A rental firm leases machines to sign makers, joiners and shopfitters, and needs a CNC gantry router for 4 x 8 ft sheets. Units stand in dusty workshops, change hands every few months and are run by people who did not choose them: they crash axes into their ends, overload cutters and pull plugs. Each unit arrives in a van, goes through an ordinary door and is put together on site.

The maker is a sheet-metal and machine shop. Its anodising tank takes 2 m, and its only gear cutters are module 1.25.

The firm's stock spindle must fit: 2.2 kW, 18,000 rpm, 7 kg, 75 mm nose, six 6.5 mm holes at 60 mm pitch in two rows 96 mm apart. Cutters stand 35 mm out of it. Dust leaves by a 100 mm hose from the ceiling.

| Need | Target or limit |
|---|---|
| Volume; cost to build | 300 a year; 9,000 euros |
| Sheet | 1220 x 2440 mm, 420 N; cutter's axis reaches every edge |
| Work under the raised cutter | 150 mm thick |
| Cutting force, any direction | 667 N at 25 mm/s |
| Cut off its line at that force | 1 mm at most |
| Rapid moves | 762 mm/s level, 381 mm/s upright |
| Supply | 220 V single-phase, 40 A, 4.4 kW |
| Floor, with all travel | 2.25 x 3.5 m |
| Deck height | 750 to 950 mm |
| Mass | 500 kg |
| Doorway for the largest assembly | 900 x 2000 mm |
| Emergency stop | motor power off within 1 s; no restart by itself |
| Power failure | cutter does not sink, with spindles up to 8.5 kg |
| Axis run into its end at full speed | no damage |

The designer's answer:

**What the loads are**

1. I estimate the gantry at 55 kg, the carriage at 24 kg and the upright slide with spindle at 13 kg, so 92 kg moves along the table. Three cases size the machine: 667 N at the cutter, a motor stalled against a jammed cutter, and 92 kg hitting an end at 762 mm/s. The worst place is the carriage at one side, where one rail carries about 60 kg of the 92.

**A full sheet in a 3.5 m bay**

2. The sheet lies still and the gantry moves. A moving table needs twice the sheet's length, 4.9 m. Here the rails are 3048 mm long and the moving gantry sweeps 3.16 m.

3. The table is bolted. A welded one is 919 mm high even without feet (984 − 65) and will not pass the door. Three frames of folded 4 and 5 mm steel, each about 200 mm deep, carry two side beams.

4. The side beams are slotted aluminium extrusions, 38 x 152 mm. Under 600 N midway between legs 1278 mm apart, one sags 600 x 1278³ / (48 x 69,000 x 4.9 million) = 0.08 mm. Legs, rails, racks and stops all clamp into the slots, which saves drilling the beams.

5. The deck is two layers of 15 mm plywood. A 10 mm steel plate alone weighs 234 kg and takes the machine past 500 kg. Screw heads lie in the lower layer, 15 mm below the surface.

**Guides that live in dust**

6. Sealed V wheels run on hardened tracks. Recirculating ball rails are stiffer, but need accurate seats 3 m long and clean lubrication, which neither the cost nor the users allow. Four small wheels carry the gantry by its weight. Six larger ones hold the carriage and four the slide; eccentric bushes set their preload.

7. Each long track stands against a ledge of its aluminium rail bar. On the long axis the rack bears under the same ledge, so one section sets wheel height and mesh. Only the six middle track holes are round; the rest are 7.5 mm slots, because pitch errors add up over 3 m. The long rail bars can shift 1 mm each way to match the gantry's gauge.

**Force and speed from one motor**

8. Racks drive all axes. A 25 mm ball screw 2.7 m long is safe from whirling only up to 15.1 x 10⁷ x 22 / 2700² = 456 rpm; with a 25 mm lead it would need 1830 rpm.

9. One closed-loop stepper with a 7.2:1 gearhead serves everywhere, for cost and spares. It gives 2 x 7.2 x 0.9 = 13 N m.

| Axis | Motors, teeth | Stall force | Motor speed at rapid |
|---|---|---|---|
| Along | 2, 30 | 1380 N | 2800 rpm |
| Across | 1, 25 | 830 N | 3350 rpm |
| Upright | 1, 25 | 830 N | 1680 rpm |

Motors reach 4000 rpm. With 30 teeth a single motor gives 690 N, which leaves 3% over the cut for friction.

**Holding the cutter on its line**

10. The gantry beam is a 76 x 190 mm extrusion, 1678 mm long. Taken as freely supported, it bends 667 x 1678³ / (48 x 69,000 x 2.7 million) = 0.35 mm under the cut. Folded 6 mm end plates and corner braces stiffen its ends.

11. The slide is a 100 x 52 mm extrusion, 535 mm long, between wheels 250 mm apart. I estimate its bending at under 0.3 mm at the cutter.

**A cutter that must not sink**

12. Two long tension springs lift the slide. A brake would mean a second motor type and would only hold the cutter in the work. At 0.334 N/mm each, the pair lifts 143 N at the top (214 mm stretch) and 269 N at the bottom (402 mm). The slide weighs 128 N, so the net pull is always upward. The price comes in plunging: 667 + 269 − 128 = 808 N of the 830 N available.

**Users who hit the ends**

13. Proximity switches trip 24 mm before the buffers along the table and 16 mm before them across it. Polyurethane buffers, 18 J each, stand behind the switches. Only the slide's lower end has neither: there its rack lands on a steel post.

14. Stop buttons on gantry and pendant feed a two-channel relay. It brakes the motors at once, drops both contactors 0.5 s later and closes only on reset.

**Power, cables and dust**

15. The control box hangs under the left beam, with the inverter beside it. Cables cross below the deck to a chain in a trough outside the right beam, then follow a second chain to the carriage. Both bend at 148 mm, twelve times the 12 mm spindle cable. The hose is held by an arm on the carriage; the brush skirt pulls off four magnets to free the collet nut.

**How it is made at 300 a year**

- Frames, end plates and steel brackets: laser-cut, folded, powder coated. No press tools to pay off; holes stay clear of bends.
- Beams, rail bars and slide: extruded and sawn, with holes drilled in jigs. The die cost spreads over metres of profile. The 3048 mm lengths stay bare, being too long for the tank; the gantry beam is anodised.
- Racks and pinions: C45, module 1.25 to suit the cutters.
- Stop blocks, motor plates and spindle plate: sawn flat bar, milled.
- Bushes and posts: turned from bar.
- Bought: motors, drivers, spindle, inverter, wheels, tracks, chains, switches and controls.

**How it goes together**

1. Load T-nuts into the side beams; fit rail bars, tracks (from the middle outward) and racks.
2. Bolt up three frames in one width gauge; screw on the side beams, deck supports, trough and control box.
3. Bolt down the base board; glue on the top boards.
4. Fit rails to the gantry beam. Build the carriage, run the slide in from above, and roll the carriage on from the side.
5. Add the end plates, roll the gantry onto the table, and fit end stops.
6. Mesh the motors by their slots; fit spindle, dust foot, hose, safety bars, chains and cables.

For service, each motor comes off with its pinion by four screws.

**Check against the brief**

The changes asked for below are missing from the model that follows, which the figures describe as it stands; its release waits for all of them.

| Target | Verdict |
|---|---|
| Volume | Met: no process needs more than 300 a year |
| Cost | Not costed: to be priced against 9,000 euros before release; served by V wheels, one motor type and folded frames |
| Sheet reach | Met: the axis passes the side edges by 3 and 5 mm before a switch trips, the ends by 19 mm or more |
| Sheet weight | Met: six deck members share 420 N; all of it amid the weakest bends that by 420 x 1586³ / (48 x 210,000 x 0.28 million) = 0.6 mm |
| 150 mm work | Met: 168 mm at the home switch |
| 667 N | Level: met by the drives: along the table, with the carriage at one side, one motor takes 590 of its 690 N; across, 667 of 830 N. Plunging: missed, as the front wheels lift (see below); the drive is to be tested, as 22 N is left for friction |
| 1 mm off line | Missed by estimate: beam and slide use up to 0.65 mm. The cutter is 413 mm below the beam's middle; with a torsion constant of about 2 million mm⁴, twist adds 667 x 413² x 1678 / (4 x 26,000 x 2 million) = 0.9 mm. The beam must be deeper from front to back, then tested with wheels and joints |
| Rapids | Met on speed: 3350 of 4000 rpm at most; the torque left at that speed is to be tested |
| Supply | Current met at full load: 22 + 4 x 2.8 + 0.5 = 34 A. Coinciding peaks reach 41 A, over the limit, so the inverter must be set to draw 28 A at most. Power to be measured: with four 400 W drivers, 60 W of logic and an assumed 85% efficiency for spindle and inverter, it is 2.2 / 0.85 + 1.6 + 0.06 = 4.25 of 4.4 kW |
| Spindle, hose | Met: six M6 threads at 60 mm pitch in rows 96 mm apart, 75.1 mm collar, 100 mm spigot |
| Floor | Met: 2.01 x 3.16 m with the control box shut; its open door reaches further |
| Deck height | Met: 862 mm |
| Mass | Met by estimate: 390 kg; to be weighed |
| Doorway | Met going in: gantry 570 mm deep. Coming out: to be tested |
| Emergency stop | Met: 0.5 s delay, manual reset |
| Power failure | Met with the 7 kg spindle. With 8.5 kg the slide weighs 143 N and only balances at the top; to be tested |
| Run into an end | Missed along the table if the switch fails with the carriage at one side: one buffer may see 65% of an estimated 32 J (27 J from the 92 kg, the rest from the motors' rotors), 21 J against 18 J. With the switch, stopping within 24 mm takes 32 / 0.024 = 1330 N of the 1380 N at stall, but 65% of it, 865 N, falls to one motor of 690 N. The switches' targets must move inward, for which the sheet leaves 19 mm. This too is to be tested, as are a motor that still pushes into a buffer and the slide's lower end, steel on steel. Across the table, 14 J and up to 830 N x 12 mm = 10 J of push pass 18 J, so both buffers there must take 24 J within the same 12 mm. The four buffers along the table must be larger, for 21 J plus the motors' push, which is to be worked out; thicker ones must fit, even when squeezed, the 27 mm between side beam and end plate; longer ones need their stop blocks set further out, where at least 37 mm of beam is left, and none may give more than 25 mm, or the front wheels run off the far end of their tracks |

Weak spots, of which I accept only the first; the others stay open:

- At one side a 6.35 mm cutter does not quite clear the sheet's edge: its radius is 3.2 mm and the axis passes by 3 mm.
- The glued boards cover the deck screws, so one that turns in the wood must be drilled out. The screws need square necks, which grip the wood.
- A plunge at the full 667 N lifts the front wheels: the cutter is 216 mm ahead of the rear ones on a 300 mm wheelbase, so the front pair loses 667 x 216 / 300 = 480 N, and it carries less than half of the gantry's 900 N. Only the pinions under the racks then hold the gantry down, which jams their mesh, so the end plates need hold-down rollers. A hard cut across the table, alone or at the same moment, is to be tested.
- The cutter can reach 12 mm into the deck, so the lower limit must be set from the touch plate. If a user forgets, the slide's lower stop post holds it 3 mm above the screw heads, which lie 15 mm down; with the post 15 mm lower it would go 27 mm deep and could shatter on them. The price is reach: a cutter that stands less than 23 mm out does not touch the deck. One set more than 38 mm out can still hit the screws, so these must be of brass.
- The safety bars push a person clear but trip no switch, so the gantry drives on with up to 1380 N into anyone caught against a wall. They must become pressure-sensitive bumpers as wide as the gantry with its motors, wired into the two-channel relay. Their give must exceed the stopping distance, which is to be measured, and uses some of the 0.34 m of floor left over.

design.py (build123d, millimetres) builds the pieces and their assembly, and ends with product, the parts list, where each made piece names the folder of its shop programs. Its other words: bodies: what moves as one, the first standing still; joins: how the copies of a body hold; joints: a tree, each at 0 in the pose drawn; stops: copies that meet at the end of a range; loops: pins that close a linkage; couples: gears, screws, belts and cables; springs: their two ends; cables: drawn only; order: each copy with the way it comes from, and how far; show: about six seconds of the product at work; carries: the load of its use; yearly: how many are made in a year; spec: the ratings, loads, sizes and flows of such a product; drives: what moves each axis; tools: tool points with their payload. Part 1 of 4:

FILE: design.py
"""Moving-gantry CNC router for 4 x 8 ft sheets.

x runs across the table, y along it. The machine's X axis (gantry) moves along y, its Y axis (carriage) along x.
"""
from collections import defaultdict, namedtuple
from math import acos, atan2, ceil, cos, degrees, dist, pi, radians, sin, sqrt, tan

from build123d import *


# T-slot beams
CELL = 38  # slot pitch
SLOT_W, SLOT_LIP, SLOT_ROOM, SLOT_DEPTH = 8.2, 4, 20, 12.6  # for M8 and 5/16 in T-nuts
PORT_D, BEAM_WALL = 6.8, 3  # screw ports and wall
SIDE_CELLS, GANTRY_CELLS = (1, 4), (2, 5)

# Table
RAIL_L, RAIL_NEAR = 3048, -1676
RAIL_MID = RAIL_NEAR + RAIL_L / 2
BEAM_IN = 774  # inner face of a side beam
BEAM_X, BEAM_OUT = BEAM_IN + CELL / 2, BEAM_IN + CELL
BED_Z = 832  # top of the cross members
BEAM_TOP = BED_Z + 4 * CELL
SIDE_SLOTS = [BED_Z + CELL * (k + 0.5) for k in range(4)]
FRAMES = [(-1251, 0), (27, 0), (1251, 180)]  # middle of each pair of legs, and its turn
LEG_W, LEG_D, LEG_T, LEG_LOW, LEG_TOP = 146, 50, 5, 65, 982
LEG_SCREWS = 90
FLANGE_HOLE = 29  # from the back of a channel to the holes in its flange
FRAME_T, CROSS_H, CROSS_W = 4, 120, 50
CROSS_BOLTS, GUSSET_BOLT, TIE_BOLTS = (800, 745), 490, (115, 170)
KNEE_BOLT = (450, 786)  # gusset to cross member
LEG_SPARE, TIE_SPARE = 426, (-436, 115)  # holes for accessories
GUSSET_W, GUSSET_H, GUSSET_CUT, GUSSET_LIP = 350, 372, 426, 26
TIE_LOW, TIE_H = 82, 120
SUPPORTS, SUPPORT_H = (-540, -60, 740), 56
SUPPORT_HOLES = (22, 40)
PAD_W, PAD_L, PAD_T, PAD_R = 84, 150, 10, 4
DECK_W, DECK_L, DECK_T, NEAR_BOARD_L, FAR_BOARD_L = 1220, 2440, 15, 1480, 940
DECK_BOLTS = (-540, 0, 540)
CROSS_Y = LEG_W / 2 + FRAME_T
DECK_ROWS = [y + (CROSS_Y + FLANGE_HOLE) * (-1 if turn else 1) for y, turn in FRAMES] + [y - FLANGE_HOLE for y in SUPPORTS]

# Guides: V tracks, with size 2 wheels on X and size 3 on Y and Z
BAR_T, X_BAR_W, Y_BAR_W = 12, 50, 40
X_BAR_SCREWS, Y_BAR_SCREWS = (12, 273), (6, 304.8)  # count, pitch
X_BAR_SINK = 1  # of the screws' heads
X_BAR_SPARES, X_BAR_SPARE_D = [(44, -1395), (44, 1395)], 5.5
TRACK_T, TRACK_H, TRACK_PITCH, TRACK_HOLE = 5, 16, 76.2, 10  # the holes lie 10 under the tip
TRACK_ROUND, TRACK_SLOT = 250, 7.5  # holes further than this from a track's middle are slots so long, under the screws' heads
TRACK_OUT, LEDGE = 6, 3  # a Y or Z track's tip beyond its carrier; the ledge behind every track
Wheel = namedtuple("Wheel", "d w r bore race bush hole")  # r: to the root of the groove; bush and hole: head and bore of its bush
SIZE_2, SIZE_3 = Wheel(30.7, 11.1, 12.7, 9.53, 20, 16, 6.2), Wheel(45.8, 15.9, 19.05, 12, 30, 19, 8.1)
WHEEL_MID, ECCENTRIC, BUSH_FLATS, AXLE_L = 12.5, 1, 17, 30
POST_D, POST_H, POST_GROOVE, POST_BORE = 12, 19, 14, 6.2
STOP_L, STOP_H, STOP_T, STOP_SCREWS = 45, 51, 18, 24
STOP_POST_D, STOP_POST_H, POST_DROP = 20, 25, 25  # stop posts run POST_DROP under a block's screws
BUFFER_D, BUFFER_L, BUFFER_STUD, BUFFER_UP = 20, 25, 10, 11
STOP_REACH = (STOP_POST_D + STOP_L) / 2 + BUFFER_L  # from a post to the middle of the block whose buffer it touches
PLATE_T, CAR_T = 6, 10  # end plates and carriage
PLATE_IN = BAR_T + TRACK_T / 2 + WHEEL_MID  # from a beam's face to the plate that runs along it
X_TIP = BEAM_TOP + TRACK_H

# Drives
MODULE, PRESSURE, BACKLASH = 1.25, 20, 0.06
TOOTH = pi * MODULE
RACK_T, RACK_HOLE = 12, 12
Rack = namedtuple("Rack", "teeth screws pitch high hole d")  # high and hole: its back and its screws, from the tips; d: of the screws
X_RACK = Rack(707, 10, 304, RACK_HOLE + CELL / 2 - LEDGE, RACK_HOLE, 6)  # the backs of the X and Y racks bear on their rail bars
Y_RACK = Rack(350, 6, 260, RACK_HOLE + CELL / 2, RACK_HOLE, 6)
Z_RACK = Rack(63, 4, 70, 17, 10, 5)
PINION_TEETH, Z_PINION_TEETH, PINION_W, HUB_D, HUB_L = 30, 25, 13, 27, 22
SET_SCREW_AT = 16.5  # from the hub's end
SHAFT_D, SHAFT_L, KEY_W, KEY_L, KEY_TOP = 12, 32, 4, 18, 7.5  # the shaft of a 90 mm gearhead; key to DIN 6885
MOTOR_W, MOTOR_L, MOTOR_HOLES, PILOT_D = 90, 145, 73.5, 36
MOUNT_L, MOUNT_W, MOUNT_T, MOUNT_HOLES, MOUNT_SLOT = 130, 96, 8, (110, 50), 3
PINION_WAY = 46
SENSOR_GAP = 15.5  # from a beam's face to a proximity switch: 1.2 over its target
X_LEAD, Y_LEAD, Z_LEAD = 20, 12, 4  # a switch is over its target this far ahead of the buffer, and trips 4 sooner

# Gantry
GANTRY_BACK, GANTRY_LOW = 350, 1180
GANTRY_MID, GANTRY_FACE, GANTRY_TOP = GANTRY_BACK + CELL, GANTRY_BACK + 2 * CELL, GANTRY_LOW + 5 * CELL
GANTRY_SLOTS = [GANTRY_LOW + CELL * (k + 0.5) for k in range(5)]
GANTRY_ROWS = (GANTRY_MID - CELL / 2, GANTRY_MID + CELL / 2)
END_X = BEAM_OUT + PLATE_IN
END_BACK, END_LOW, END_TOP, END_FRONT, END_SLANT, END_SLANT_L, END_FLANGE, END_R = 334, 868, 1378, 628, 21, 470, 55, 8
END_HOLE = 37  # from the inner face to the holes in the flanges
X_MOTOR_Y, WHEELBASE, X_POSTS = 522, 300, 116
X_SENSOR_Y = 367
DUCT_Z = GANTRY_SLOTS[0] + CELL / 2  # cables cross inside the beam here
BRACE, BRACE_TAB, BRACE_HOLE = 100, 40, 26
GUARD_Z, GUARD_L, GUARD_T, GUARD_SCREWS = 1032, 348, 2, 140
BAR_D, BAR_WALL, BAR_L, BAR_Z, BAR_OUT = 25.4, 3, 1790, 1172, 85
TAB_W, TAB_T, TAB_HOLES = 36, 6, (30, 65)
FRONT_BAR, SWEEPER_AT, SWEEPER_HOLES = 235, 349, 36  # down the slanted flange
SWEEPER_SPARE = (-46, -16, 0)
BUTTON_AT, BUTTON_SCREWS = (480, 1240), 96
TOUCH_AT, TOUCH_EYE, TOUCH_LEAD = (570, 1340), 19, (0, -128)
GANTRY_EARTHS, GANTRY_SADDLE = [(515, 1340), (485, 1340)], (395, 1313)
Y_TIP = Y_BAR_W - CELL / 2 + TRACK_OUT  # from the slot of its bar
Y_TIPS = (GANTRY_SLOTS[0] - Y_TIP, GANTRY_SLOTS[4] + Y_TIP)

# Carriage: x from the spindle's axis
CAR_X = 465
CAR_LEFT, CAR_RIGHT, CAR_LOW, CAR_TOP, EAR_W, EAR_H = -185, 147, 1135, 1615, 33, 100
CAR_BACK, CAR_FACE = GANTRY_FACE + PLATE_IN, GANTRY_FACE + PLATE_IN + CAR_T
Y_WHEELS, Y_POST, Y_MOTOR_X, Y_SENSOR_X = (-160, -110, 70, 120), (-96, GANTRY_SLOTS[3] - POST_DROP), -137, 120
END_BUFFER = (CAR_BACK + CAR_T / 2, GANTRY_SLOTS[3])  # in the left end plate; the carriage's edge meets it
Z_MOTOR = (-15, 1458)
Z_WHEELS = (1170, 1420)
SPARE_HOLES = [(88, 1542), (125, 1505), (87, 1492), (77, 1478), (126, 1441)]
SHEET_T = 3  # touch plate and switch bracket
Z_SENSOR, BRACKET_X, BRACKET_HOLE, BRACKET_SCREWS = (-58, 1520), -76, 18, 22
SHIELD_X, SHIELD_H, SHIELD_W, SHIELD_END, SHIELD_HOLE = 102, 32, 42, 54, 13
CHAIN_POST_X, CHAIN_POST_LOW, CHAIN_POST_T = (-162, -84), 1445, 4
CHAIN_POST_SCREWS = [(x, z) for x in (-138, -100) for z in (1465, 1570)]
HOSE_ARM_AT, HOSE_ARM_D, CAR_EARTH = (126, 1570), 25, (-165, 1500)

# Z slide and spindle: 2.2 kW, ER20
SLIDE_W, SLIDE_D, SLIDE_LOW, SLIDE_L = 100, 52, 1088, 535
SLIDE_LEG, SLIDE_WALL, SLIDE_WEB, SLIDE_RIB, RIB_HOLLOW = 14, 8, 12, 28, (18, 26, 46)
FLUTE_X, FLUTE_W, FLUTE_D = 16, 8, 2
Z_TIP = SLIDE_W / 2 + TRACK_OUT
SLIDE_BACK = CAR_FACE + WHEEL_MID + TRACK_T / 2
SLIDE_FLOOR, SLIDE_FACE = SLIDE_BACK + RACK_T, SLIDE_BACK + SLIDE_D
Z_RACK_AT = (Z_MOTOR[0] + MODULE * Z_PINION_TEETH / 2, 1499)
Z_BLOCK = (4, SLIDE_LOW + STOP_L / 2)
ADAPTER_W, ADAPTER_L, ADAPTER_T, ADAPTER_SCREWS, ADAPTER_Z = 110, 180, 12, (60, 140), 1215
SPINDLE_AXIS, SPINDLE_Z, NOSE_D = 46, 1025, 75
SPINDLE_Y = SLIDE_FACE + ADAPTER_T + SPINDLE_AXIS
SPINDLE_HOLES = [(s * 48, 115 + 60 * k) for s in (-1, 1) for k in range(3)]
SPRING_X, SPRING_Y, SPRING_POSTS = 28, SLIDE_FACE - SLIDE_WEB - POST_GROOVE, (1100, 1600)
SPRING_D, SPRING_WIRE, SPRING_COILS, SPRING_FREE = 26, 2.4, 77, 226
SPRING_L = SPRING_POSTS[1] - SPRING_POSTS[0] - POST_D
DUST_Z, DUST_T, DUST_R, DUST_PORT, HOSE_D = 1062, 12, 56, 108, 100
SPIGOT_L, SPIGOT_WALL, SPIGOT_SEAT = 62, 3, 8
BAND_H, BRUSH_H = 39, 35
SKIRT_R, RING_T, RING_W = DUST_R + 0.3, 2, 6
MAGNET_D, MAGNET_T, MAGNET_PITCH = 10, 3, (98, 36)
COLLAR_D, COLLAR_T, COLLAR_SCREWS, COLLAR_TURNS, COLLAR_EAR = 100, 14, 44, (20, 90, 160), 57
COLLAR_BORE, LEAD_IN = NOSE_D + 0.1, 1
HOSE_PATH = [(64, 705, 1280), (117, 707, 1410), (126, 707, 1520), (126, 707, 1605), (100, 615, 1713), (42, 440, 1730),
             (-26, 295, 1717), (-108, 245, 1746), (-186, 225, 1850)]
HOSE_LEAN, HOSE_RIB = (0.6, 0, 1), 16

# Cable chains and trough
LINK, LINK_W, LINK_H, LINK_TURN, CHAIN_R = 66, 66, 34, 30, 148
X_LINKS, Y_LINKS = 28, 17
X_CHAIN_ENDS, Y_CHAIN_ENDS = (27, 600), (-102, 335)  # fixed pin, moving pin
TROUGH_X, TROUGH_Z, TROUGH_NEAR, TROUGH_W, TROUGH_GAP, TROUGH_T = 952, 752, -1453, 98, 37, 2
TROUGH_ARMS = (-1055, X_CHAIN_ENDS[0] + LINK / 2)
ARM_HOLES = (24, 50)
SHELF_Z, SHELF_T = TROUGH_Z + 2 * CHAIN_R, 5
FRAME_EARTH = (835, FRAME_T, 716)
DECK_SADDLES, DECK_RUN, SADDLE_SCREWS = (-330, 110, 550), 250, 72

# Control box: x along the table, y up, z out to the door
BOX_AT, BOX_W, BOX_H, BOX_D, BOX_T = (-618, 746, 515), 730, 500, 170, 1.5
HANGER_PITCH, HANGER_FOOT = 670, 34
PANEL_W, PANEL_H, PANEL_T, PANEL_POSTS = 650, 450, 2, (620, 410)
PANEL_Z = BOX_T + POST_H + PANEL_T
DRIVERS, DRIVER_SCREWS = [(x, 110) for x in (85, 145, 205, 265)], 166
BOARD_AT, BOARD_W, BOARD_H, BOARD_HOLES, STANDOFF_D, STANDOFF_H = (-100, 120), 200, 120, (190, 110), 4.2, 10
BOARD_PLUGS = {"spindle coil": (-81, -52), "coil": (-66, -52), "safety": (-43, -52), "supply": (-20, -52), "stop": (14, -52), "pendant": (35, -52),
               "inverter": (70, -52), "touch": (12, -40), "X switch": (24, -40), "Y switch": (37, -40), "Z switch": (50, -40), "inputs": (67, -40),
               "key": (-86, -12), "outputs": (24, 52), "USB": (-97, 24), **{f"driver {k + 1}": (92, 18 * k - 27) for k in range(4)}}
DIN_AT, DIN_L, DIN_SCREWS = (-65, -110), 470, 225
ENTRY_AT, ENTRY_SCREWS = (-60, 90), 84
GLANDS = [(-250, 105, 25), (-170, 135, 20)]  # x, z, thread
DISCONNECT_AT, DISCONNECT_SCREWS, HANDLE_SCREWS = (-265, 95), 82, 74
KEY_SWITCH_AT, LATCH_AT, HINGES, DOOR_OPEN = (-110, 95), (-300, -30), (-150, 150), 90
DOOR_STAY_X, DOOR_STAY_Z, DOOR_STAY_UP, DOOR_STAY_W, DOOR_STAY_T = (228, 78), 150, 6.5, 20, 3  # its pin on the door, and the one in the box's floor
SHOULDER_D, SHOULDER_L, SHOULDER_THREAD, SLEEVE_L = 8, 3.15, 9, 10  # M6 shoulder screw to DIN 923, and sleeve nut
CLINCH_D, PANEL_HOLE = 5.4, 22.5  # M4 clinch nuts; IEC 60947 panel hole
EARTH_AT, EARTH_WAYS, EARTH_SCREWS, EARTH_BAR = (215, -150), (8, 14), 126, 12
INVERTER_AT, INVERTER_SCREWS = (259, 705), (120, 230)
PENDANT_AT, PENDANT_W, PENDANT_L, PENDANT_D, PENDANT_BUTTONS = (-745, 650), 64, 170, 46, (50, -5, -50)
POT_D, POT_T, POT_STUD = 32, 7, 12  # its magnet

X_RANGE, Y_RANGE, Z_RANGE = (-1920, 675), (BUFFER_L - END_X - CAR_X - CAR_LEFT, 166), (-140, 48)  # Z ends 3 above the heads of the deck's screws

X, Y, Z = Vector(1, 0, 0), Vector(0, 1, 0), Vector(0, 0, 1)
CUT = Mode.SUBTRACT
SIDES = (-1, 1)
PITCH = {3: 0.5, 4: 0.7, 5: 0.8, 6: 1, 8: 1.25, 12: 1.75}
CLEAR = {3: 3.4, 4: 4.5, 5: 5.5, 6: 6.6, 8: 9, 12: 13.5}
HEAD_SEAT, STOP_SEAT = (11, 6.5), (15, 8.5)  # counterbores for M6 and M8 cap screws


# ---------------------------------------------------------------- features

def at(point, z=Z, x=None):
    """A place whose z axis points along z."""
    return Plane(origin=point, z_dir=z, x_dir=x).location


def row(count, pitch, middle=0):
    return [middle + pitch * (k - (count - 1) / 2) for k in range(count)]


def grid(sizes, z=0, middle=(0, 0)):
    return [(x, y, z) for x in row(2, sizes[0], middle[0]) for y in row(2, sizes[1], middle[1])]


def track_holes(length):
    return row(int((length - 30) // TRACK_PITCH) + 1, TRACK_PITCH)


def outline(corners, plane=Plane.XY):
    """A polygon; a third number at a corner is its radius."""
    with BuildSketch(plane) as sketch:
        Polygon(*[c[:2] for c in corners], align=None)
        for radius in {c[2] for c in corners if len(c) > 2}:
            spots = [c[:2] for c in corners if c[2:] == (radius,)]
            fillet([v for v in sketch.vertices() if any(dist((v.X, v.Y), s) < 1e-4 for s in spots)], radius)
    return sketch.sketch


def along_x(corners, x0, x1, mode=Mode.ADD):
    extrude(outline(corners, Plane.YZ.offset(x0)), x1 - x0, dir=X, mode=mode)


def along_y(corners, y0, y1, mode=Mode.ADD):
    extrude(outline(corners, Plane.XZ.offset(-y0)), y1 - y0, dir=Y, mode=mode)


def along_z(corners, z0, z1, mode=Mode.ADD):
    extrude(outline(corners, Plane.XY.offset(z0)), z1 - z0, dir=Z, mode=mode)


def turned(corners, mode=Mode.ADD):
    revolve(outline(corners, Plane.XZ), Axis.Z, mode=mode)


def oblong(u0, u1, v0, v1, *radius):
    return [(u0, v0, *radius), (u1, v0, *radius), (u1, v1, *radius), (u0, v1, *radius)]


def centred(w, h, *radius):
    return oblong(-w / 2, w / 2, -h / 2, h / 2, *radius)


def block(x0, x1, y0, y1, z0, z1, mode=Mode.ADD):
    with Locations(((x0 + x1) / 2, (y0 + y1) / 2, (z0 + z1) / 2)):
        Box(abs(x1 - x0), abs(y1 - y0), abs(z1 - z0), mode=mode)


def bosses(points, way, d, length, mode=Mode.ADD):
    with Locations(*[at(p, way) for p in points]):
        Cylinder(d / 2, length, align=(Align.CENTER, Align.CENTER, Align.MIN), mode=mode)


def holes(points, way, d, depth):
    bosses(points, way, d, depth, CUT)


def blind_threads(points, way, d, depth):
    holes(points, way, d, depth)
    holes(points, way, round(d - PITCH[d], 1), depth + 3 * PITCH[d])


def countersunk(points, way, d, depth, sink=0):
    """Seats for ISO 10642 heads."""
    with Locations(*[at(p, -way) for p in points]):
        CounterSinkHole(CLEAR[d] / 2, 1.12 * d + sink, depth, 90)


def bent(path, t, r=None):
    """The section of a strip t thick that lies left of the path and is bent at its corners."""
    r, points = r or t, [Vector(*p) for p in path]
    ways = [(b - a).normalized() for a, b in zip(points, points[1:])]
    near, far = [], []
    for p, a, b in zip(points, [ways[0], *ways], [*ways, ways[-1]]):
        q, turn = p + Z.cross(a + b) * (t / (1 + a.dot(b))), a.cross(b).Z
        radii = [(), ()] if abs(turn) < 1e-9 else [(r + t,), (r,)][::1 if turn > 0 else -1]
        near.append((p.X, p.Y, *radii[0]))
        far.append((q.X, q.Y, *radii[1]))
    return near + far[::-1]


def flange(a, b, out, up, t, shape, r=None):
    """A square bend that starts at the edge a-b of the outer face, and its flange.

    shape is the flange's height, or its free corners (along the edge, height) from b back to a.
    """
    a, b, r = Vector(a), Vector(b), r or t
    length, way, root = (b - a).length, (b - a).normalized(), r + t
    corners = shape if isinstance(shape, list) else [(length, shape, 3), (0, shape, 3)]
    plane = lambda origin: Plane(origin=origin, x_dir=way, z_dir=way.cross(up))
    revolve(outline(oblong(0, length, 0, t), plane(a)), Axis(a + up * root, out.cross(up)), 90)
    extrude(outline([(0, root), (length, root), *corners], plane(a + out * r)), t, dir=out)


# ---------------------------------------------------------------- table

def make_leg():
    """A channel with its back on the side beam, and a tab for the foot."""
    root = 2 * LEG_T
    half, low = LEG_W / 2 - root, LEG_LOW + root
    high = LEG_TOP - low
    with BuildPart() as leg:
        along_x(oblong(-half, half, low, LEG_TOP), 0, LEG_T)
        for s in SIDES:
            flange((0, s * half, low), (0, s * half, LEG_TOP), Y * s, X, LEG_T,
                   [(high, 22), (high - 75, LEG_D), (-root, LEG_D, 5), (-root, 18), (0, 18)])
        flange((0, LEG_T - half, low), (0, half - LEG_T, low), -Z, X, LEG_T, LEG_D)
        holes([(0, y, z) for y in row(2, LEG_SCREWS) for z in SIDE_SLOTS], X, CLEAR[8], LEG_T)
        holes([(FLANGE_HOLE, -LEG_W / 2, z) for z in (*CROSS_BOLTS, GUSSET_BOLT, LEG_SPARE, *TIE_BOLTS)], Y, CLEAR[12], LEG_W)
        holes([(FLANGE_HOLE, 0, LEG_LOW)], Z, CLEAR[12], LEG_T)
    return leg.part


def make_foot_pad():
    with BuildPart() as pad:
        along_z(centred(PAD_W, PAD_L, PAD_R), 0, PAD_T)
    return pad.part


def make_left_gusset():
    """Its origin is the corner under the side beam; a lip stiffens the slanted edge."""
    top, low = Vector(GUSSET_W, 0, GUSSET_W - GUSSET_CUT), Vector(GUSSET_CUT - GUSSET_H, 0, -GUSSET_H)
    inset = (top - low).normalized() * 16
    with BuildPart() as gusset:
        along_y([(0, 0), (GUSSET_W, 0, 5), (top.X, top.Z), (low.X, low.Z), (0, -GUSSET_H, 5)], 0, FRAME_T)
        flange(low + inset + Y * FRAME_T, top - inset + Y * FRAME_T, (X - Z).normalized(), -Y, FRAME_T, GUSSET_LIP)
        holes([(FLANGE_HOLE, 0, z - BED_Z) for z in (*CROSS_BOLTS, GUSSET_BOLT)], Y, CLEAR[12], FRAME_T)
        holes([(BEAM_IN - KNEE_BOLT[0], 0, KNEE_BOLT[1] - BED_Z)], Y, CLEAR[12], FRAME_T)
    return gusset.part


def mirrored(part):
    with BuildPart() as other:
        mirror(part, Plane.YZ)
    return other.part


def make_right_gusset():
    return mirrored(make_left_gusset())


def make_cross_member():
    low = BED_Z - CROSS_H
    with BuildPart() as member:
        along_x(bent([(CROSS_W, BED_Z), (0, BED_Z), (0, low), (CROSS_W, low)], FRAME_T), -BEAM_OUT, BEAM_OUT)
        holes([(s * (BEAM_IN - FLANGE_HOLE), 0, z) for s in SIDES for z in CROSS_BOLTS], Y, CLEAR[12], FRAME_T)
        holes([(s * KNEE_BOLT[0], 0, KNEE_BOLT[1]) for s in SIDES], Y, CLEAR[12], FRAME_T)
        holes([(x, FLANGE_HOLE, BED_Z) for x in DECK_BOLTS], -Z, CLEAR[8], FRAME_T)
    return member.part


def make_lower_tie():
    with BuildPart() as tie:
        along_x(bent([(0, TIE_LOW + TIE_H), (0, TIE_LOW), (CROSS_W, TIE_LOW)], FRAME_T), -BEAM_IN, BEAM_IN)
        holes([(s * (BEAM_IN - FLANGE_HOLE), 0, z) for s in SIDES for z in TIE_BOLTS], Y, CLEAR[12], FRAME_T)
        holes([(TIE_SPARE[0], 0, TIE_SPARE[1])], Y, CLEAR[8], FRAME_T)
    return tie.part


def make_deck_support():
    """A channel hung under the side beams; its lower flange stops short, so that a driver reaches the screws."""
    root, short = 2 * FRAME_T, BEAM_IN - 20
    low = root - SUPPORT_H
    with BuildPart() as support:
        along_y([(-BEAM_OUT, -root), (-BEAM_OUT, -30), (-short, low), (short, low), (BEAM_OUT, -30), (BEAM_OUT, -root)], -FRAME_T, 0)
        flange((-BEAM_OUT, 0, -root), (BEAM_OUT, 0, -root), Z, -Y, FRAME_T, CROSS_W + 2)
        flange((-short, 0, low), (short, 0, low), -Z, -Y, FRAME_T, 40)
        holes([(s * BEAM_X, -y, 0) for s in SIDES for y in SUPPORT_HOLES], -Z, CLEAR[8], FRAME_T)
        holes([(x, -FLANGE_HOLE, 0) for x in DECK_BOLTS], -Z, CLEAR[8], FRAME_T)
    return support.part


def slotted_section(columns, rows):
    """An extrusion of 38 mm cells: a T-slot in each free side, a screw port in each cell, hollows between."""
    half, mouth, wing = CELL / 2, SLOT_W / 2, SLOT_ROOM / 2
    core, knee, floor = half - SLOT_DEPTH, half - 7, 4.4
    side = [(half + 1, mouth), (half - SLOT_LIP, mouth), (half - SLOT_LIP, wing), (knee, wing), (core, floor)]
    slot = side + [(u, -v) for u, v in side[::-1]]
    xs, ys = row(columns, CELL), row(rows, CELL)
    edge, neck = xs[-1], half - wing - BEAM_WALL
    tip = [(half - BEAM_WALL, neck), (knee - 0.5, neck), (core - 1.5, half - core)]
    quarter = [(edge + u, v) for u, v in tip]
    pocket = tip + [(BEAM_WALL - core, half - core)]
    upper = quarter + [(-u, v) for u, v in quarter[::-1]]
    hollow = upper + [(u, -v) for u, v in upper[::-1]]
    with BuildSketch() as section:
        RectangleRounded(columns * CELL, rows * CELL, 2)
        with Locations(*[Pos(s * edge, y) * Rot(0, 0, 90 - 90 * s) for s in SIDES for y in ys],
                       *[Pos(x, s * ys[-1]) * Rot(0, 0, 90 * s) for s in SIDES for x in xs]):
            Polygon(*slot, align=None, mode=CUT)
        with GridLocations(CELL, CELL, columns, rows):
            Circle(PORT_D / 2, mode=CUT)
        with GridLocations(CELL, CELL, 1, rows - 1):
            Polygon(*hollow, align=None, mode=CUT)
        if columns > 1:
            with Locations(*[Pos(0, s * ys[-1]) * Rot(0, 0, 90 * s) for s in SIDES]):
                Polygon(*pocket, *[(u, -v) for u, v in pocket[::-1]], align=None, mode=CUT)
            with GridLocations(CELL, CELL, 1, rows - 2):
                Rectangle(2 * SLOT_DEPTH, 2 * (core - BEAM_WALL), mode=CUT)
    return section.sketch


def make_side_beam():
    # Left bare, as it is longer than the anodising tank
    with BuildPart() as beam:
        extrude(slotted_section(*SIDE_CELLS), RAIL_L / 2, both=True)
    return beam.part


OVERHANG = CELL + 1.5
X_BAR_SECTION = [(0, 0), (OVERHANG, 0), (OVERHANG, -LEDGE), (X_BAR_W + TRACK_T, -LEDGE), (X_BAR_W + TRACK_T, 0), (X_BAR_W, 0), (X_BAR_W, BAR_T), (0, BAR_T)]


def make_x_rail_bar():
    """Lies on a side beam. The track stands on its ledge and the rack bears under it, so that one section sets the mesh.

    On M6 screws and flat T-nuts it shifts 1 mm each way, which sets the gauge: one bar is fixed straight, the other as the gantry is rolled along.
    """
    with BuildPart() as bar:
        along_y(X_BAR_SECTION, -RAIL_L / 2, RAIL_L / 2)
        countersunk([(CELL / 2, y, BAR_T) for y in row(*X_BAR_SCREWS)], -Z, 6, BAR_T, X_BAR_SINK)
        holes([(*p, BAR_T) for p in X_BAR_SPARES], -Z, X_BAR_SPARE_D, BAR_T + LEDGE)
        blind_threads([(X_BAR_W, y, TRACK_H - TRACK_HOLE) for y in track_holes(RAIL_L)], -X, 4, 9)
    return bar.part


def rack(teeth, screws, pitch, high, hole, d):
    """Teeth toward -y, pitch line on the x axis, half a tooth at each end."""
    half, slope = teeth * TOOTH / 2, tan(radians(PRESSURE))
    wide, narrow = (TOOTH / 4 + BACKLASH / 2 + depth * MODULE * slope for depth in (1, -1.25))
    gap = [(-wide, -MODULE), (-narrow, 1.25 * MODULE), (narrow, 1.25 * MODULE), (wide, -MODULE)]
    edge = [(x + u, v) for x in row(teeth, TOOTH) for u, v in gap]
    with BuildPart() as bar:
        along_z([(-half, -MODULE), *edge, (half, -MODULE), (half, high - MODULE), (-half, high - MODULE)], 0, RACK_T)
        countersunk([(x, hole - MODULE, RACK_T) for x in row(screws, pitch)], -Z, d, RACK_T)
    return bar.part


def make_x_rack():
    return rack(*X_RACK)


def make_y_rack():
    return rack(*Y_RACK)


def make_z_rack():
    return rack(*Z_RACK)


STOP_TOP = CELL / 2 - LEDGE


def make_stop_block():
    """Its origin lies between its screws; either end takes a buffer."""
    with BuildPart() as stop:
        block(-STOP_L / 2, STOP_L / 2, STOP_TOP - STOP_H, STOP_TOP, 0, STOP_T)
        with Locations(*[(x, 0, STOP_T) for x in row(2, STOP_SCREWS)]):
            CounterBoreHole(CLEAR[8] / 2, STOP_SEAT[0] / 2, STOP_SEAT[1])
        for s in SIDES:
            blind_threads([(s * STOP_L / 2, -POST_DROP, BUFFER_UP)], X * -s, 6, BUFFER_STUD + 2)
    return stop.part


PILOTS, PILOT_DRILL = [(x, y, 0) for x in DECK_SADDLES for y in row(2, SADDLE_SCREWS, DECK_RUN)], 2.5


def make_base_board():
    with BuildPart() as board:
        along_z(centred(DECK_W, DECK_L), 0, DECK_T)
        countersunk([(x, y, DECK_T) for x in DECK_BOLTS for y in DECK_ROWS], -Z, 8, DECK_T)
        holes(PILOTS, Z, PILOT_DRILL, DECK_T)
    return board.part


def top_board(length):
    with BuildPart() as board:
        along_z(centred(DECK_W, length), 0, DECK_T)
        chamfer(board.edges().group_by(Axis.Z)[-1], 1)
    return board.part


def make_near_board():
    return top_board(NEAR_BOARD_L)


def make_far_board():
    return top_board(FAR_BOARD_L)


def make_outer_trough():
    """Half of the chain's trough: a floor strip with a tongue at each arm, and a flared wall."""
    t, half, inner, far = TROUGH_T, TROUGH_W / 2, TROUGH_GAP / 2, TROUGH_ARMS[-1] + 40
    tongues = [c for y in TROUGH_ARMS[::-1] for c in ((inner, y + 18), (1, y + 18), (1, y - 18), (inner, y - 18))]
    with BuildPart() as trough:
        along_z([(inner, TROUGH_NEAR, 3), (half - 2 * t, TROUGH_NEAR), (half - 2 * t, far), (inner, far), *tongues], -t, 0)
        along_y(bent([(half - 3 * t, -t), (half, -t), (half, 14)], t), TROUGH_NEAR, far)
        along_y(bent([(half - 3 * t, -t), (half, -t), (half, 32), (half + 8, 46)], t), TROUGH_NEAR + 55, far)
        holes([(CELL / 2, y, 0) for y in TROUGH_ARMS], -Z, CLEAR[6], t)
        holes([(32, TROUGH_NEAR + y, 0) for y in (14, 210)], -Z, CLEAR[8], t)
    return trough.part


def make_inner_trough():
    return mirrored(make_outer_trough())


def trough_arm(heel):
    """Hangs from a side beam's lowest slot and reaches out under the trough; heel is the outline of its inner edge."""
    root = 2 * FRAME_T
    top, seat, start, tip = BED_Z - root, TROUGH_Z - TROUGH_T - root, BEAM_OUT + 10, TROUGH_X + TROUGH_W / 2
    inner = BEAM_IN + FRAME_T
    with BuildPart() as arm:
        along_y([(inner, top), (inner, top - 6), (BEAM_IN, top - 6), *heel, (BEAM_IN, 692, 5), (850, 692), (tip, 722, 5), (tip, seat), (start, seat),
                 (start, seat - 6), (BEAM_OUT, seat - 6), (BEAM_OUT, top)], 0, FRAME_T)
        flange((inner, 0, top), (BEAM_OUT, 0, top), Z, Y, FRAME_T, 64)
        flange((start, 0, seat), (tip, 0, seat), Z, Y, FRAME_T, 42)
        holes([(BEAM_X, y, BED_Z) for y in ARM_HOLES], -Z, CLEAR[8], FRAME_T)
        holes([(x, ARM_HOLES[0], seat + root) for x in row(2, CELL, TROUGH_X)], -Z, CLEAR[6], FRAME_T)
        if not heel:
            holes([FRAME_EARTH], -Y, 4, FRAME_T)
    return arm.part


def make_near_trough_arm():
    # A heel bears on the beam's inner face
    return trough_arm([(BEAM_IN, 912), (BEAM_IN - 12, 912, 5), (BEAM_IN - 32, 820, 5)])


def make_far_trough_arm():
    """Its inner edge bears on the middle leg."""
    return trough_arm([])


# ---------------------------------------------------------------- gantry

X_PINION_Z = SIDE_SLOTS[3] - RACK_HOLE + MODULE - MODULE * PINION_TEETH / 2
Y_PINION_Z = GANTRY_SLOTS[3] - RACK_HOLE + MODULE - MODULE * Z_PINION_TEETH / 2  # with its one motor, Y takes the small pinion of Z
SLANT_DOWN = Vector(0, sin(radians(END_SLANT)), -cos(radians(END_SLANT)))
SLANT_OUT = X.cross(SLANT_DOWN)
BEAM_ENDS = [(y, z) for y in GANTRY_ROWS for z in GANTRY_SLOTS[::2]]
BRACE_SCREW_Z = GANTRY_LOW - BRACE - BRACE_HOLE
GUARD_SCREW_Z = GUARD_Z + 28
SHELF_SCREWS = [(y, SHELF_Z - 34) for y in row(2, CELL, X_CHAIN_ENDS[1] + LINK / 2)]


def on_slant(down, x=0):
    """A point on the outer face of an end plate's front flange."""
    return Vector(x, END_FRONT, END_TOP) + SLANT_DOWN * down


def make_gantry_beam():
    with BuildPart() as beam:
        extrude(slotted_section(*GANTRY_CELLS), END_X, both=True)
        for s in SIDES:
            holes([(y - GANTRY_MID, z - GANTRY_SLOTS[2], s * END_X) for y, z in BEAM_ENDS], Z * -s, 8, 24)
    return beam.part


Y_BAR_SECTION = [(-CELL / 2, 0), (Y_TIP - TRACK_OUT, 0), (Y_TIP - TRACK_OUT, BAR_T), (Y_TIP - TRACK_H, BAR_T), (Y_TIP - TRACK_H, BAR_T + LEDGE), (-CELL / 2, BAR_T + LEDGE)]


def make_y_rail_bar():
    """Lies on the gantry beam's face; the track is screwed into the rebate along its +y edge."""
    with BuildPart() as bar:
        along_x(Y_BAR_SECTION, -END_X, END_X)
        countersunk([(x, 0, BAR_T + LEDGE) for x in row(*Y_BAR_SCREWS)], -Z, 8, BAR_T + LEDGE)
        holes([(x, Y_TIP - TRACK_HOLE, 0) for x in track_holes(2 * END_X)], Z, 4, BAR_T)
    return bar.part


def make_right_end_plate():
    """x = 0 is its inner face. Both edges are flanged outward; the front one slants."""
    root = END_R + PLATE_T
    back = END_BACK + root
    top, toe = on_slant(0) - SLANT_OUT * root, on_slant(END_SLANT_L) - SLANT_OUT * root
    through = lambda spots, d: holes([(0, y, z) for y, z in spots], X, d, PLATE_T)
    with BuildPart() as plate:
        along_x([(back, END_LOW), (toe.Y - 60, END_LOW), (toe.Y, toe.Z), (top.Y, top.Z), (top.Y - 12, END_TOP), (back, END_TOP)], 0, PLATE_T)
        flange((0, back, END_LOW), (0, back, END_TOP), -Y, X, PLATE_T, END_FLANGE, END_R)
        flange(top, toe, SLANT_OUT, X, PLATE_T, END_FLANGE, END_R)
        through(BEAM_ENDS, CLEAR[8])
        through([(y, X_TIP + SIZE_2.r) for y in row(2, WHEELBASE, X_MOTOR_Y)], CLEAR[6])
        through([(X_MOTOR_Y, X_PINION_Z)], PINION_WAY)
        through([(X_SENSOR_Y, SIDE_SLOTS[1])], 12.5)
        through([(GANTRY_MID, DUCT_Z)], 24)
        through([(y, BRACE_SCREW_Z) for y in GANTRY_ROWS], 6)
        through([p[:2] for p in grid(MOUNT_HOLES[::-1], middle=(X_MOTOR_Y, X_PINION_Z))], 6)
        through([(y, SIDE_SLOTS[3] - POST_DROP) for y in row(2, X_POSTS, X_MOTOR_Y)], CLEAR[8])
        through([(y, GUARD_SCREW_Z) for y in row(2, GUARD_SCREWS, X_MOTOR_Y)] + SHELF_SCREWS + [TOUCH_AT, END_BUFFER], 6)
        through([(BUTTON_AT[0], z) for z in row(2, BUTTON_SCREWS, BUTTON_AT[1])], 4)
        through([(y, GANTRY_SADDLE[1]) for y in row(2, SADDLE_SCREWS, GANTRY_SADDLE[0])] + GANTRY_EARTHS, 4)
        holes([(END_HOLE, END_BACK, BAR_Z - down) for down in TAB_HOLES], Y, 6, PLATE_T)
        downs = [FRONT_BAR + down for down in TAB_HOLES] + [SWEEPER_AT, SWEEPER_AT + SWEEPER_HOLES]
        holes([on_slant(down, END_HOLE) for down in downs], -SLANT_OUT, 6, PLATE_T)
    return plate.part


def make_left_end_plate():
    return mirrored(make_right_end_plate())


def make_brace():
    """Across the corner between beam and end plate, which is its origin."""
    reach = BRACE + BRACE_TAB
    with BuildPart() as brace:
        along_y(bent([(0, -reach), (0, -BRACE), (-BRACE, 0), (-reach, 0)], FRAME_T), 3 - CELL, CELL - 3)
        holes([(0, y, -BRACE - BRACE_HOLE) for y in row(2, CELL)], -X, CLEAR[6], FRAME_T)
        holes([(-BRACE - BRACE_HOLE, y, 0) for y in row(2, CELL)], -Z, CLEAR[8], FRAME_T)
    return brace.part


def make_wheel_guard():
    """A roof, an apron and two ends keep fingers from the X wheels; x = 0 lies on the end plate."""
    t, half = GUARD_T, GUARD_SCREWS / 2 + 18
    with BuildPart() as guard:
        along_y(bent([(-2 * t, t), (-34, t), (-34, -26)], t), -GUARD_L / 2, GUARD_L / 2)
        flange((-2 * t, -half, 0), (-2 * t, half, 0), X, Z, t, 42)
        for s in SIDES:
            flange((-7, s * GUARD_L / 2, t), (-27, s * GUARD_L / 2, t), Y * s, -Z, t, 30)
        holes([(0, y, GUARD_SCREW_Z - GUARD_Z) for y in row(2, GUARD_SCREWS)], -X, CLEAR[6], t)
    return guard.part


def make_rail_sweeper():
    """Pushes hands and offcuts off the rail ahead of the wheels."""
    with BuildPart() as sweeper:
        along_z(oblong(-55, 16, -34, 34, 5), 0, FRAME_T)
        holes([(0, y, 0) for y in row(2, SWEEPER_HOLES)], Z, CLEAR[6], FRAME_T)
        holes([SWEEPER_SPARE], Z, CLEAR[5], FRAME_T)
    return sweeper.part


def make_safety_bar():
    with BuildPart() as bar:
        with BuildSketch(Plane.YZ):
            Circle(BAR_D / 2)
            Circle(BAR_D / 2 - BAR_WALL, mode=CUT)
        extrude(amount=BAR_L / 2, both=True)
    return bar.part


def make_bar_tab():
    """Cranked, so that the bar stands a finger's width clear of the dust hose."""
    with BuildPart() as tab:
        along_x(bent([(-TAB_HOLES[1] - 15, 0), (TAB_T / 2, 0), (TAB_T / 2, BAR_OUT - BAR_D / 2)], TAB_T, END_R), -TAB_W / 2, TAB_W / 2)
        holes([(0, -down, 0) for down in TAB_HOLES], Z, CLEAR[6], TAB_T)
    return tab.part


def make_chain_shelf():
    """Carries the moving end of the X chain; its origin is on the end plate's outer face."""
    middle = TROUGH_X - END_X - PLATE_T
    with BuildPart() as shelf:
        along_y(bent([(middle + LINK_W / 2, 0), (0, 0), (0, -48)], SHELF_T), -30, 30)
        holes([(0, y, SHELF_SCREWS[0][1] - SHELF_Z) for y in row(2, CELL)], X, CLEAR[6], SHELF_T)
        holes([(x, 0, 0) for x in row(2, CELL, middle)], -Z, CLEAR[6], SHELF_T)
    return shelf.part


def make_touch_plate():
    """Zeroes Z when the cutter touches it; it is kept on a peg."""
    with BuildPart() as plate:
        along_z(oblong(-20, 20, -140, 22, 6), 0, SHEET_T)
        holes([(0, 0, 0)], Z, TOUCH_EYE, SHEET_T)
        countersunk([(*TOUCH_LEAD, SHEET_T)], -Z, 4, SHEET_T)
    return plate.part


# ---------------------------------------------------------------- pieces that all axes share

def make_motor_plate():
    """Centres a motor; its slots set the mesh."""
    with BuildPart() as plate:
        along_z(centred(MOUNT_L, MOUNT_W), -MOUNT_T, 0)
        holes([(0, 0, 0)], -Z, PILOT_D, MOUNT_T)
        chamfer([e for e in plate.edges().filter_by(GeomType.CIRCLE).group_by(Axis.Z)[0] if e.radius > 10], 0.5)
        countersunk(grid((MOTOR_HOLES, MOTOR_HOLES)), -Z, 8, MOUNT_T)
        with BuildSketch():
            with GridLocations(*MOUNT_HOLES, 2, 2):
                SlotCenterToCenter(MOUNT_SLOT, CLEAR[6])
        extrude(amount=-MOUNT_T, mode=CUT)
    return plate.part


def gear_outline(teeth):
    """Involute teeth, one of them on the x axis."""
    pitch = MODULE * teeth / 2
    base, tip, root = pitch * cos(radians(PRESSURE)), pitch + MODULE, pitch - 1.25 * MODULE
    roll = lambda r: tan(acos(base / r)) - acos(base / r)
    half = lambda r: (TOOTH / 2 - BACKLASH) / (2 * pitch) + roll(pitch) - roll(max(r, base))
    polar = lambda r, a: (r * cos(a), r * sin(a))
    with BuildSketch(Plane.XY.offset(HUB_L)) as gear:
        with BuildLine():
            for k in range(teeth):
                a, step = 2 * pi * k / teeth, 2 * pi / teeth
                for s in SIDES:
                    Line(polar(root, a + s * half(root)), polar(base, a + s * half(base)))
                    ThreePointArc(*[polar(r, a + s * half(r)) for r in (base, pitch, tip)])
                ThreePointArc(polar(tip, a - half(tip)), polar(tip, a), polar(tip, a + half(tip)))
                ThreePointArc(polar(root, a + half(root)), polar(root, a + step / 2), polar(root, a + step - half(root)))
        make_face()
    return gear.sketch


def pinion(teeth):
    """Its long hub reaches back through the plates and covers the whole key of the gearhead's shaft; a set screw bears on the key."""
    bore, length = SHAFT_D / 2, HUB_L + PINION_W
    with BuildPart() as gear:
        turned([(0, 0), (HUB_D / 2 - 0.5, 0), (HUB_D / 2, 0.5), (HUB_D / 2, HUB_L), (0, HUB_L)])
        extrude(gear_outline(teeth), PINION_W, dir=Z)
        turned([(0, 0), (bore + 0.5, 0), (bore, 0.5), (bore, length), (0, length)], CUT)
        block(0, KEY_TOP + 0.3, -KEY_W / 2, KEY_W / 2, 0, length, CUT)
        holes([(HUB_D / 2, 0, SET_SCREW_AT)], -X, 5, HUB_D / 2 - bore + 1)
    return gear.part


def make_pinion():
    return pinion(PINION_TEETH)


def make_z_pinion():
    return pinion(Z_PINION_TEETH)


def bush_height(size):
    """Of the head on which the wheel's race stands."""
    return WHEEL_MID - size.w / 2


def bush_profile(size):
    seat, head = (size.bore - 0.03) / 2, bush_height(size)
    end = head + size.w - 0.3
    return [(0, 0), (size.bush / 2, 0), (size.bush / 2, head), (seat, head), (seat, end - 0.4), (seat - 0.4, end), (0, end)]


def bush(size, throw=0):
    with BuildPart() as piece:
        turned(bush_profile(size))
        holes([(throw, 0, 0)], Z, size.hole, WHEEL_MID + size.w / 2)
        if throw:
            for s in SIDES:
                block(-size.bush, size.bush, s * BUSH_FLATS / 2, s * size.bush, 0, bush_height(size), CUT)
    return piece.part


def make_wheel_bush():
    return bush(SIZE_2)


def make_large_bush():
    return bush(SIZE_3)


def make_eccentric_bush():
    """A spanner turns it until the wheel grips; the axle screw, which stands in a thread of the plate, then clamps it."""
    return bush(SIZE_3, ECCENTRIC)


GROOVE_W, GROOVE_D = 2.5, 10
SPRING_POST_H = SPRING_Y - CAR_FACE + POST_H - POST_GROOVE


def post_profile(length):
    """A spring's hook lies in the groove."""
    r, (low, high) = POST_D / 2, row(2, GROOVE_W, length - POST_H + POST_GROOVE)
    return [(0, 0), (r, 0), (r, low), (GROOVE_D / 2, low), (GROOVE_D / 2, high), (r, high), (r, length - 0.4), (r - 0.4, length), (0, length)]


def make_post():
    """A sleeve under a cap screw: spring anchor, peg and spacer."""
    with BuildPart() as post:
        turned(post_profile(POST_H))
        holes([(0, 0, 0)], Z, POST_BORE, POST_H)
    return post.part


def make_spring_post():
    """Reaches from the carriage into a channel of the Z slide."""
    with BuildPart() as post:
        turned(post_profile(SPRING_POST_H))
        blind_threads([(0, 0, 0)], Z, 6, 13)
    return post.part


def make_stop_post():
    with BuildPart() as post:
        bosses([(0, 0, 0)], Z, STOP_POST_D, STOP_POST_H)
        holes([(0, 0, 0)], Z, 8, STOP_POST_H)
    return post.part


# ---------------------------------------------------------------- carriage and Z slide

Y_AXLES = [(x, Y_TIPS[1] + SIZE_3.r, None) for x in Y_WHEELS[::3]] + [(x, Y_TIPS[0] - SIZE_3.r, X) for x in Y_WHEELS]  # x, z, way of the eccentric
Z_AXLES = [(-Z_TIP - SIZE_3.r, z, None) for z in Z_WHEELS] + [(Z_TIP + SIZE_3.r, z, Z) for z in Z_WHEELS]
Z_RACK_X = Z_RACK_AT[0] + Z_RACK.hole - MODULE
Z_POSTS = [(Z_RACK_X, Z_RACK_AT[1] - (Z_RACK.teeth * TOOTH + STOP_POST_D) / 2 + Z_RANGE[0]),  # under the rack's end
           (Z_BLOCK[0] - POST_DROP, Z_BLOCK[1] + STOP_REACH + Z_RANGE[1])]  # over the slide's buffer
SPRING_TOPS = [(s * SPRING_X, SPRING_POSTS[1]) for s in SIDES]
SHIELD_Z = sum(Z_WHEELS) / 2
SLIDE_MID = SLIDE_LOW + SLIDE_L / 2
Z_TARGET = Z_SENSOR[1] - Z_RANGE[1] + Z_LEAD

BRACKET_HOLES = [(BRACKET_X - BRACKET_HOLE, z) for z in row(2, BRACKET_SCREWS, Z_SENSOR[1])]
EAR_HOLES, SPARE_D = [(CAR_RIGHT + EAR_W - 14, z) for z in row(2, 70, CAR_TOP - EAR_H / 2)], 7


def make_carriage_plate():
    """y = 0 is its back. The ear at the top takes the clip of the spindle's cable."""
    ear = CAR_RIGHT + EAR_W
    through = lambda spots, d: holes([(p[0], 0, p[1]) for p in spots], Y, d, CAR_T)
    with BuildPart() as plate:
        along_y([(CAR_LEFT, CAR_LOW, 6), (CAR_RIGHT, CAR_LOW, 6), (CAR_RIGHT, CAR_TOP - EAR_H, 4), (ear, CAR_TOP - EAR_H, 4),
                 (ear, CAR_TOP, 4), (CAR_LEFT, CAR_TOP, 6)], 0, CAR_T)
        holes([Vector(x, 0, z) + (way * ECCENTRIC if way else Vector()) for x, z, way in Y_AXLES + Z_AXLES], Y, 8, CAR_T)
        through([(Y_MOTOR_X, Y_PINION_Z), Z_MOTOR], PINION_WAY)
        through([(Y_SENSOR_X, GANTRY_SLOTS[1])], 12.5)
        through(SPARE_HOLES + EAR_HOLES, SPARE_D)
        through([HOSE_ARM_AT], CLEAR[8])
        through(grid(MOUNT_HOLES[::-1], middle=(Y_MOTOR_X, Y_PINION_Z)) + grid(MOUNT_HOLES, middle=Z_MOTOR) + CHAIN_POST_SCREWS, 6)
        through([(s * (SHIELD_X + SHIELD_HOLE), z) for s in SIDES for z in Z_WHEELS] + BRACKET_HOLES + [CAR_EARTH], 4)
        countersunk([(Y_POST[0], CAR_T, Y_POST[1])], -Y, 8, CAR_T)
        countersunk([(x, 0, z) for x, z in Z_POSTS], Y, 8, CAR_T)
        countersunk([(x, 0, z) for x, z in SPRING_TOPS], Y, 6, CAR_T)
    return plate.part


def make_chain_post():
    """On the carriage's back, y = 0; its shelf carries the Y chain's end, and stops short of the last link's pin."""
    t, (left, right), top = CHAIN_POST_T, CHAIN_POST_X, GANTRY_TOP + 2 * CHAIN_R
    left, high = left + 2 * t, top - 2 * t
    with BuildPart() as post:
        along_y([(left, CHAIN_POST_LOW), (right, CHAIN_POST_LOW, 5), (right, high), (left, high)], -t, 0)
        flange((Y_CHAIN_ENDS[1] - CAR_X + 3, 0, high), (right, 0, high), Z, -Y, t, CAR_BACK - GANTRY_MID + LINK_W / 2)
        flange((left, 0, CHAIN_POST_LOW), (left, 0, high - t), -X, -Y, t, [(high - t - CHAIN_POST_LOW, 70, 5), (0, 22, 5)])
        holes([(x, 0, z) for x, z in CHAIN_POST_SCREWS], -Y, CLEAR[6], t)
        holes([(Y_CHAIN_ENDS[1] + LINK / 2 - CAR_X, y - CAR_BACK, top) for y in GANTRY_ROWS], -Z, CLEAR[6], t)
    return post.part


def make_switch_bracket():
    """Holds the Z switch beside the slide; y = 0 lies on the carriage."""
    high = SPRING_Y - CAR_FACE
    with BuildPart() as bracket:
        along_z(bent([(-BRACKET_HOLE - 8, 0), (0, 0), (0, high + 14)], SHEET_T, 4), -18, 18)
        holes([(0, high, 0)], -X, 12.5, SHEET_T)
        holes([(-BRACKET_HOLE, 0, z) for z in row(2, BRACKET_SCREWS)], Y, CLEAR[4], SHEET_T)
    return bracket.part


def make_wheel_shield():
    """Covers two Z wheels and stands on a foot beside each; its waist clears the Y motor."""
    t, middles = GUARD_T, [z - SHIELD_Z for z in Z_WHEELS]
    with BuildPart() as shield:
        block(-SHIELD_W, -16, SHIELD_H - t, SHIELD_H, *middles)
        for z in middles:
            along_z(bent([(-SHIELD_W, SHIELD_H - t), (0, SHIELD_H - t), (0, 0), (SHIELD_HOLE + 7, 0)], t), *row(2, SHIELD_END, z))
            holes([(SHIELD_HOLE, 0, z)], Y, CLEAR[4], t)
    return shield.part


def slide_section(stock=0):
    """Two channels for the springs, with a hollow rib between them. stock is left on the seats of the tracks."""
    half, leg, seat, web = SLIDE_W / 2, SLIDE_W / 2 - SLIDE_LEG, Z_TIP - TRACK_H + stock, SLIDE_D - SLIDE_WEB
    wall, rib, (near, far), (wide, low, high) = half - SLIDE_WALL, SLIDE_RIB / 2, row(2, FLUTE_W, FLUTE_X), RIB_HOLLOW
    side = [(rib, RACK_T), (rib, web, 4), (wall, web, 4), (wall, RACK_T, 2), (leg, RACK_T), (leg, -LEDGE), (seat, -LEDGE), (seat, -stock), (half, -stock),
            (half, SLIDE_D, 2), (far, SLIDE_D), (far, SLIDE_D - FLUTE_D), (near, SLIDE_D - FLUTE_D), (near, SLIDE_D)]
    with BuildSketch() as section:
        add(outline([(-u, *rest) for u, *rest in side[::-1]] + side))
        add(outline(oblong(-wide / 2, wide / 2, low, high)), mode=CUT)
    return section.sketch


def make_z_slide():
    """An extrusion: tracks against the ledges of its legs, rack on its rib, spindle on its face. y = 0 lies on the tracks."""
    on = lambda spots, y: [(p[0], y, p[1] - SLIDE_MID) for p in spots]
    with BuildPart() as slide:
        extrude(slide_section(), SLIDE_L / 2, both=True)
        blind_threads([(s * (Z_TIP - TRACK_HOLE), 0, z) for s in SIDES for z in track_holes(SLIDE_L)], Y, 4, 9)
        blind_threads(on([(Z_RACK_X, z) for z in row(Z_RACK.screws, Z_RACK.pitch, Z_RACK_AT[1])], RACK_T), Y, Z_RACK.d, 9.5)
        holes(on([(Z_BLOCK[0], z) for z in row(2, STOP_SCREWS, Z_BLOCK[1])], RACK_T), Y, 8, RIB_HOLLOW[1] - RACK_T)
        holes(on([(s * SPRING_X, SPRING_POSTS[0]) for s in SIDES] + grid(ADAPTER_SCREWS, middle=(0, ADAPTER_Z)), SLIDE_D), -Y, 6, SLIDE_WEB)
        holes(on([(-SLIDE_W / 2, Z_TARGET)], SPRING_Y - SLIDE_BACK), X, 8, SLIDE_WALL)
    return slide.part


def make_spindle_plate():
    with BuildPart() as plate:
        along_z(centred(ADAPTER_W, ADAPTER_L), 0, ADAPTER_T)
        with Locations(*grid(ADAPTER_SCREWS, ADAPTER_T)):
            CounterBoreHole(CLEAR[6] / 2, HEAD_SEAT[0] / 2, HEAD_SEAT[1])
        holes([(x, SPINDLE_Z + z - ADAPTER_Z, 0) for x, z in SPINDLE_HOLES], Z, 6, ADAPTER_T)
    return plate.part


COLLAR_HOLES = [(COLLAR_SCREWS * cos(radians(a)), COLLAR_SCREWS * sin(radians(a)), 0) for a in COLLAR_TURNS]
EAR_HALF, EAR_L, SLIT = 12, 15, 4


def collar_outline(blended=True):
    with BuildSketch() as ring:
        Circle(COLLAR_D / 2)
        with Locations((0, -COLLAR_D / 2)):
            RectangleRounded(2 * EAR_HALF, 2 * EAR_L, 2)
        if blended:
            fillet([v for v in ring.vertices() if abs(abs(v.X) - EAR_HALF) < 0.01 and v.Y > -COLLAR_D / 2], 6)
    return ring.sketch


def make_dust_collar():
    """A slit ring that one screw draws shut on the spindle's nose; its ear stops under the slide's end."""
    r = COLLAR_BORE / 2
    with BuildPart() as collar:
        extrude(collar_outline(), COLLAR_T)
        turned([(0, 0), (r, 0), (r, COLLAR_T - LEAD_IN), (r + LEAD_IN, COLLAR_T), (0, COLLAR_T)], CUT)
        block(-SLIT / 2, SLIT / 2, -COLLAR_D, 0, 0, COLLAR_T, CUT)
        holes(COLLAR_HOLES, Z, 5, COLLAR_T)
        holes([(0, -COLLAR_EAR, COLLAR_T / 2)], X, CLEAR[5], EAR_HALF + 1)
        holes([(0, -COLLAR_EAR, COLLAR_T / 2)], -X, 5, EAR_HALF + 1)
    return collar.part


def dust_outline(radius, wall=None):
    with BuildSketch() as oval:
        with Locations((0, DUST_PORT / 2)):
            SlotCenterToCenter(DUST_PORT, 2 * radius, rotation=90)
            if wall:
                SlotCenterToCenter(DUST_PORT, 2 * (radius - wall), rotation=90, mode=CUT)
    return oval.sketch


MAGNETS, MAGNET_SEAT = grid(MAGNET_PITCH, middle=(0, DUST_PORT / 2)), MAGNET_D + 0.1


def make_dust_plate():
    """Its rim guides the skirt, and four magnets in its underside hold it."""
    with BuildPart() as plate:
        extrude(dust_outline(DUST_R), DUST_T)
        chamfer(plate.edges().group_by(Axis.Z)[0], LEAD_IN)
        holes(MAGNETS, Z, MAGNET_SEAT, MAGNET_T)
        holes([(0, 0, 0)], Z, NOSE_D + 1, DUST_T)
        holes([(0, DUST_PORT, 0)], Z, HOSE_D - 6, DUST_T)
        holes([(0, DUST_PORT, DUST_T)], -Z, HOSE_D + 0.2, SPIGOT_SEAT)
        holes(COLLAR_HOLES, Z, CLEAR[5], DUST_T)
    return plate.part


def make_skirt_ring():
    """Glued into the skirt. The two pull off the magnets by hand, and lay the collet nut and the shaft's flats open to spanners."""
    lug = MAGNET_PITCH[1] / 2 + MAGNET_D
    with BuildPart() as ring:
        extrude(dust_outline(SKIRT_R, RING_W), -RING_T)
        for s in SIDES:
            block(s * (MAGNET_PITCH[0] / 2 - RING_W), s * DUST_R, DUST_PORT / 2 - lug, DUST_PORT / 2 + lug, -RING_T, 0)
    return ring.part


def tube(d, wall, length):
    with BuildPart() as piece:
        turned(oblong(d / 2 - wall, d / 2, 0, length))
    return piece.part


def make_dust_spigot():
    return tube(HOSE_D, SPIGOT_WALL, SPIGOT_L)  # for 100 mm extraction hose


CLIP_R, CLIP_BOSS = HOSE_D / 2 + 4, 16
HOSE_ARM_L = HOSE_PATH[2][1] - CLIP_R - CLIP_BOSS - CAR_FACE


def make_hose_arm():
    with BuildPart() as arm:
        bosses([(0, 0, 0)], Z, HOSE_ARM_D, HOSE_ARM_L)
        for z, way in ((0, Z), (HOSE_ARM_L, -Z)):
            blind_threads([(0, 0, z)], way, 8, 18)
    return arm.part


def make_balance_spring():
    """0.33 N/mm, wound without initial tension. The pair lifts 143 N at the top and 269 N at the bottom."""
    return tube(SPRING_D, SPRING_WIRE, SPRING_L)


# ---------------------------------------------------------------- control box

HANGER_Z = BEAM_IN + BOX_AT[0] - HANGER_FOOT  # the hangers' bolts, from the box's back
STAY_BOLT = (-HANGER_PITCH / 2, -BOX_H / 2, BEAM_IN + BOX_AT[0] - FLANGE_HOLE)
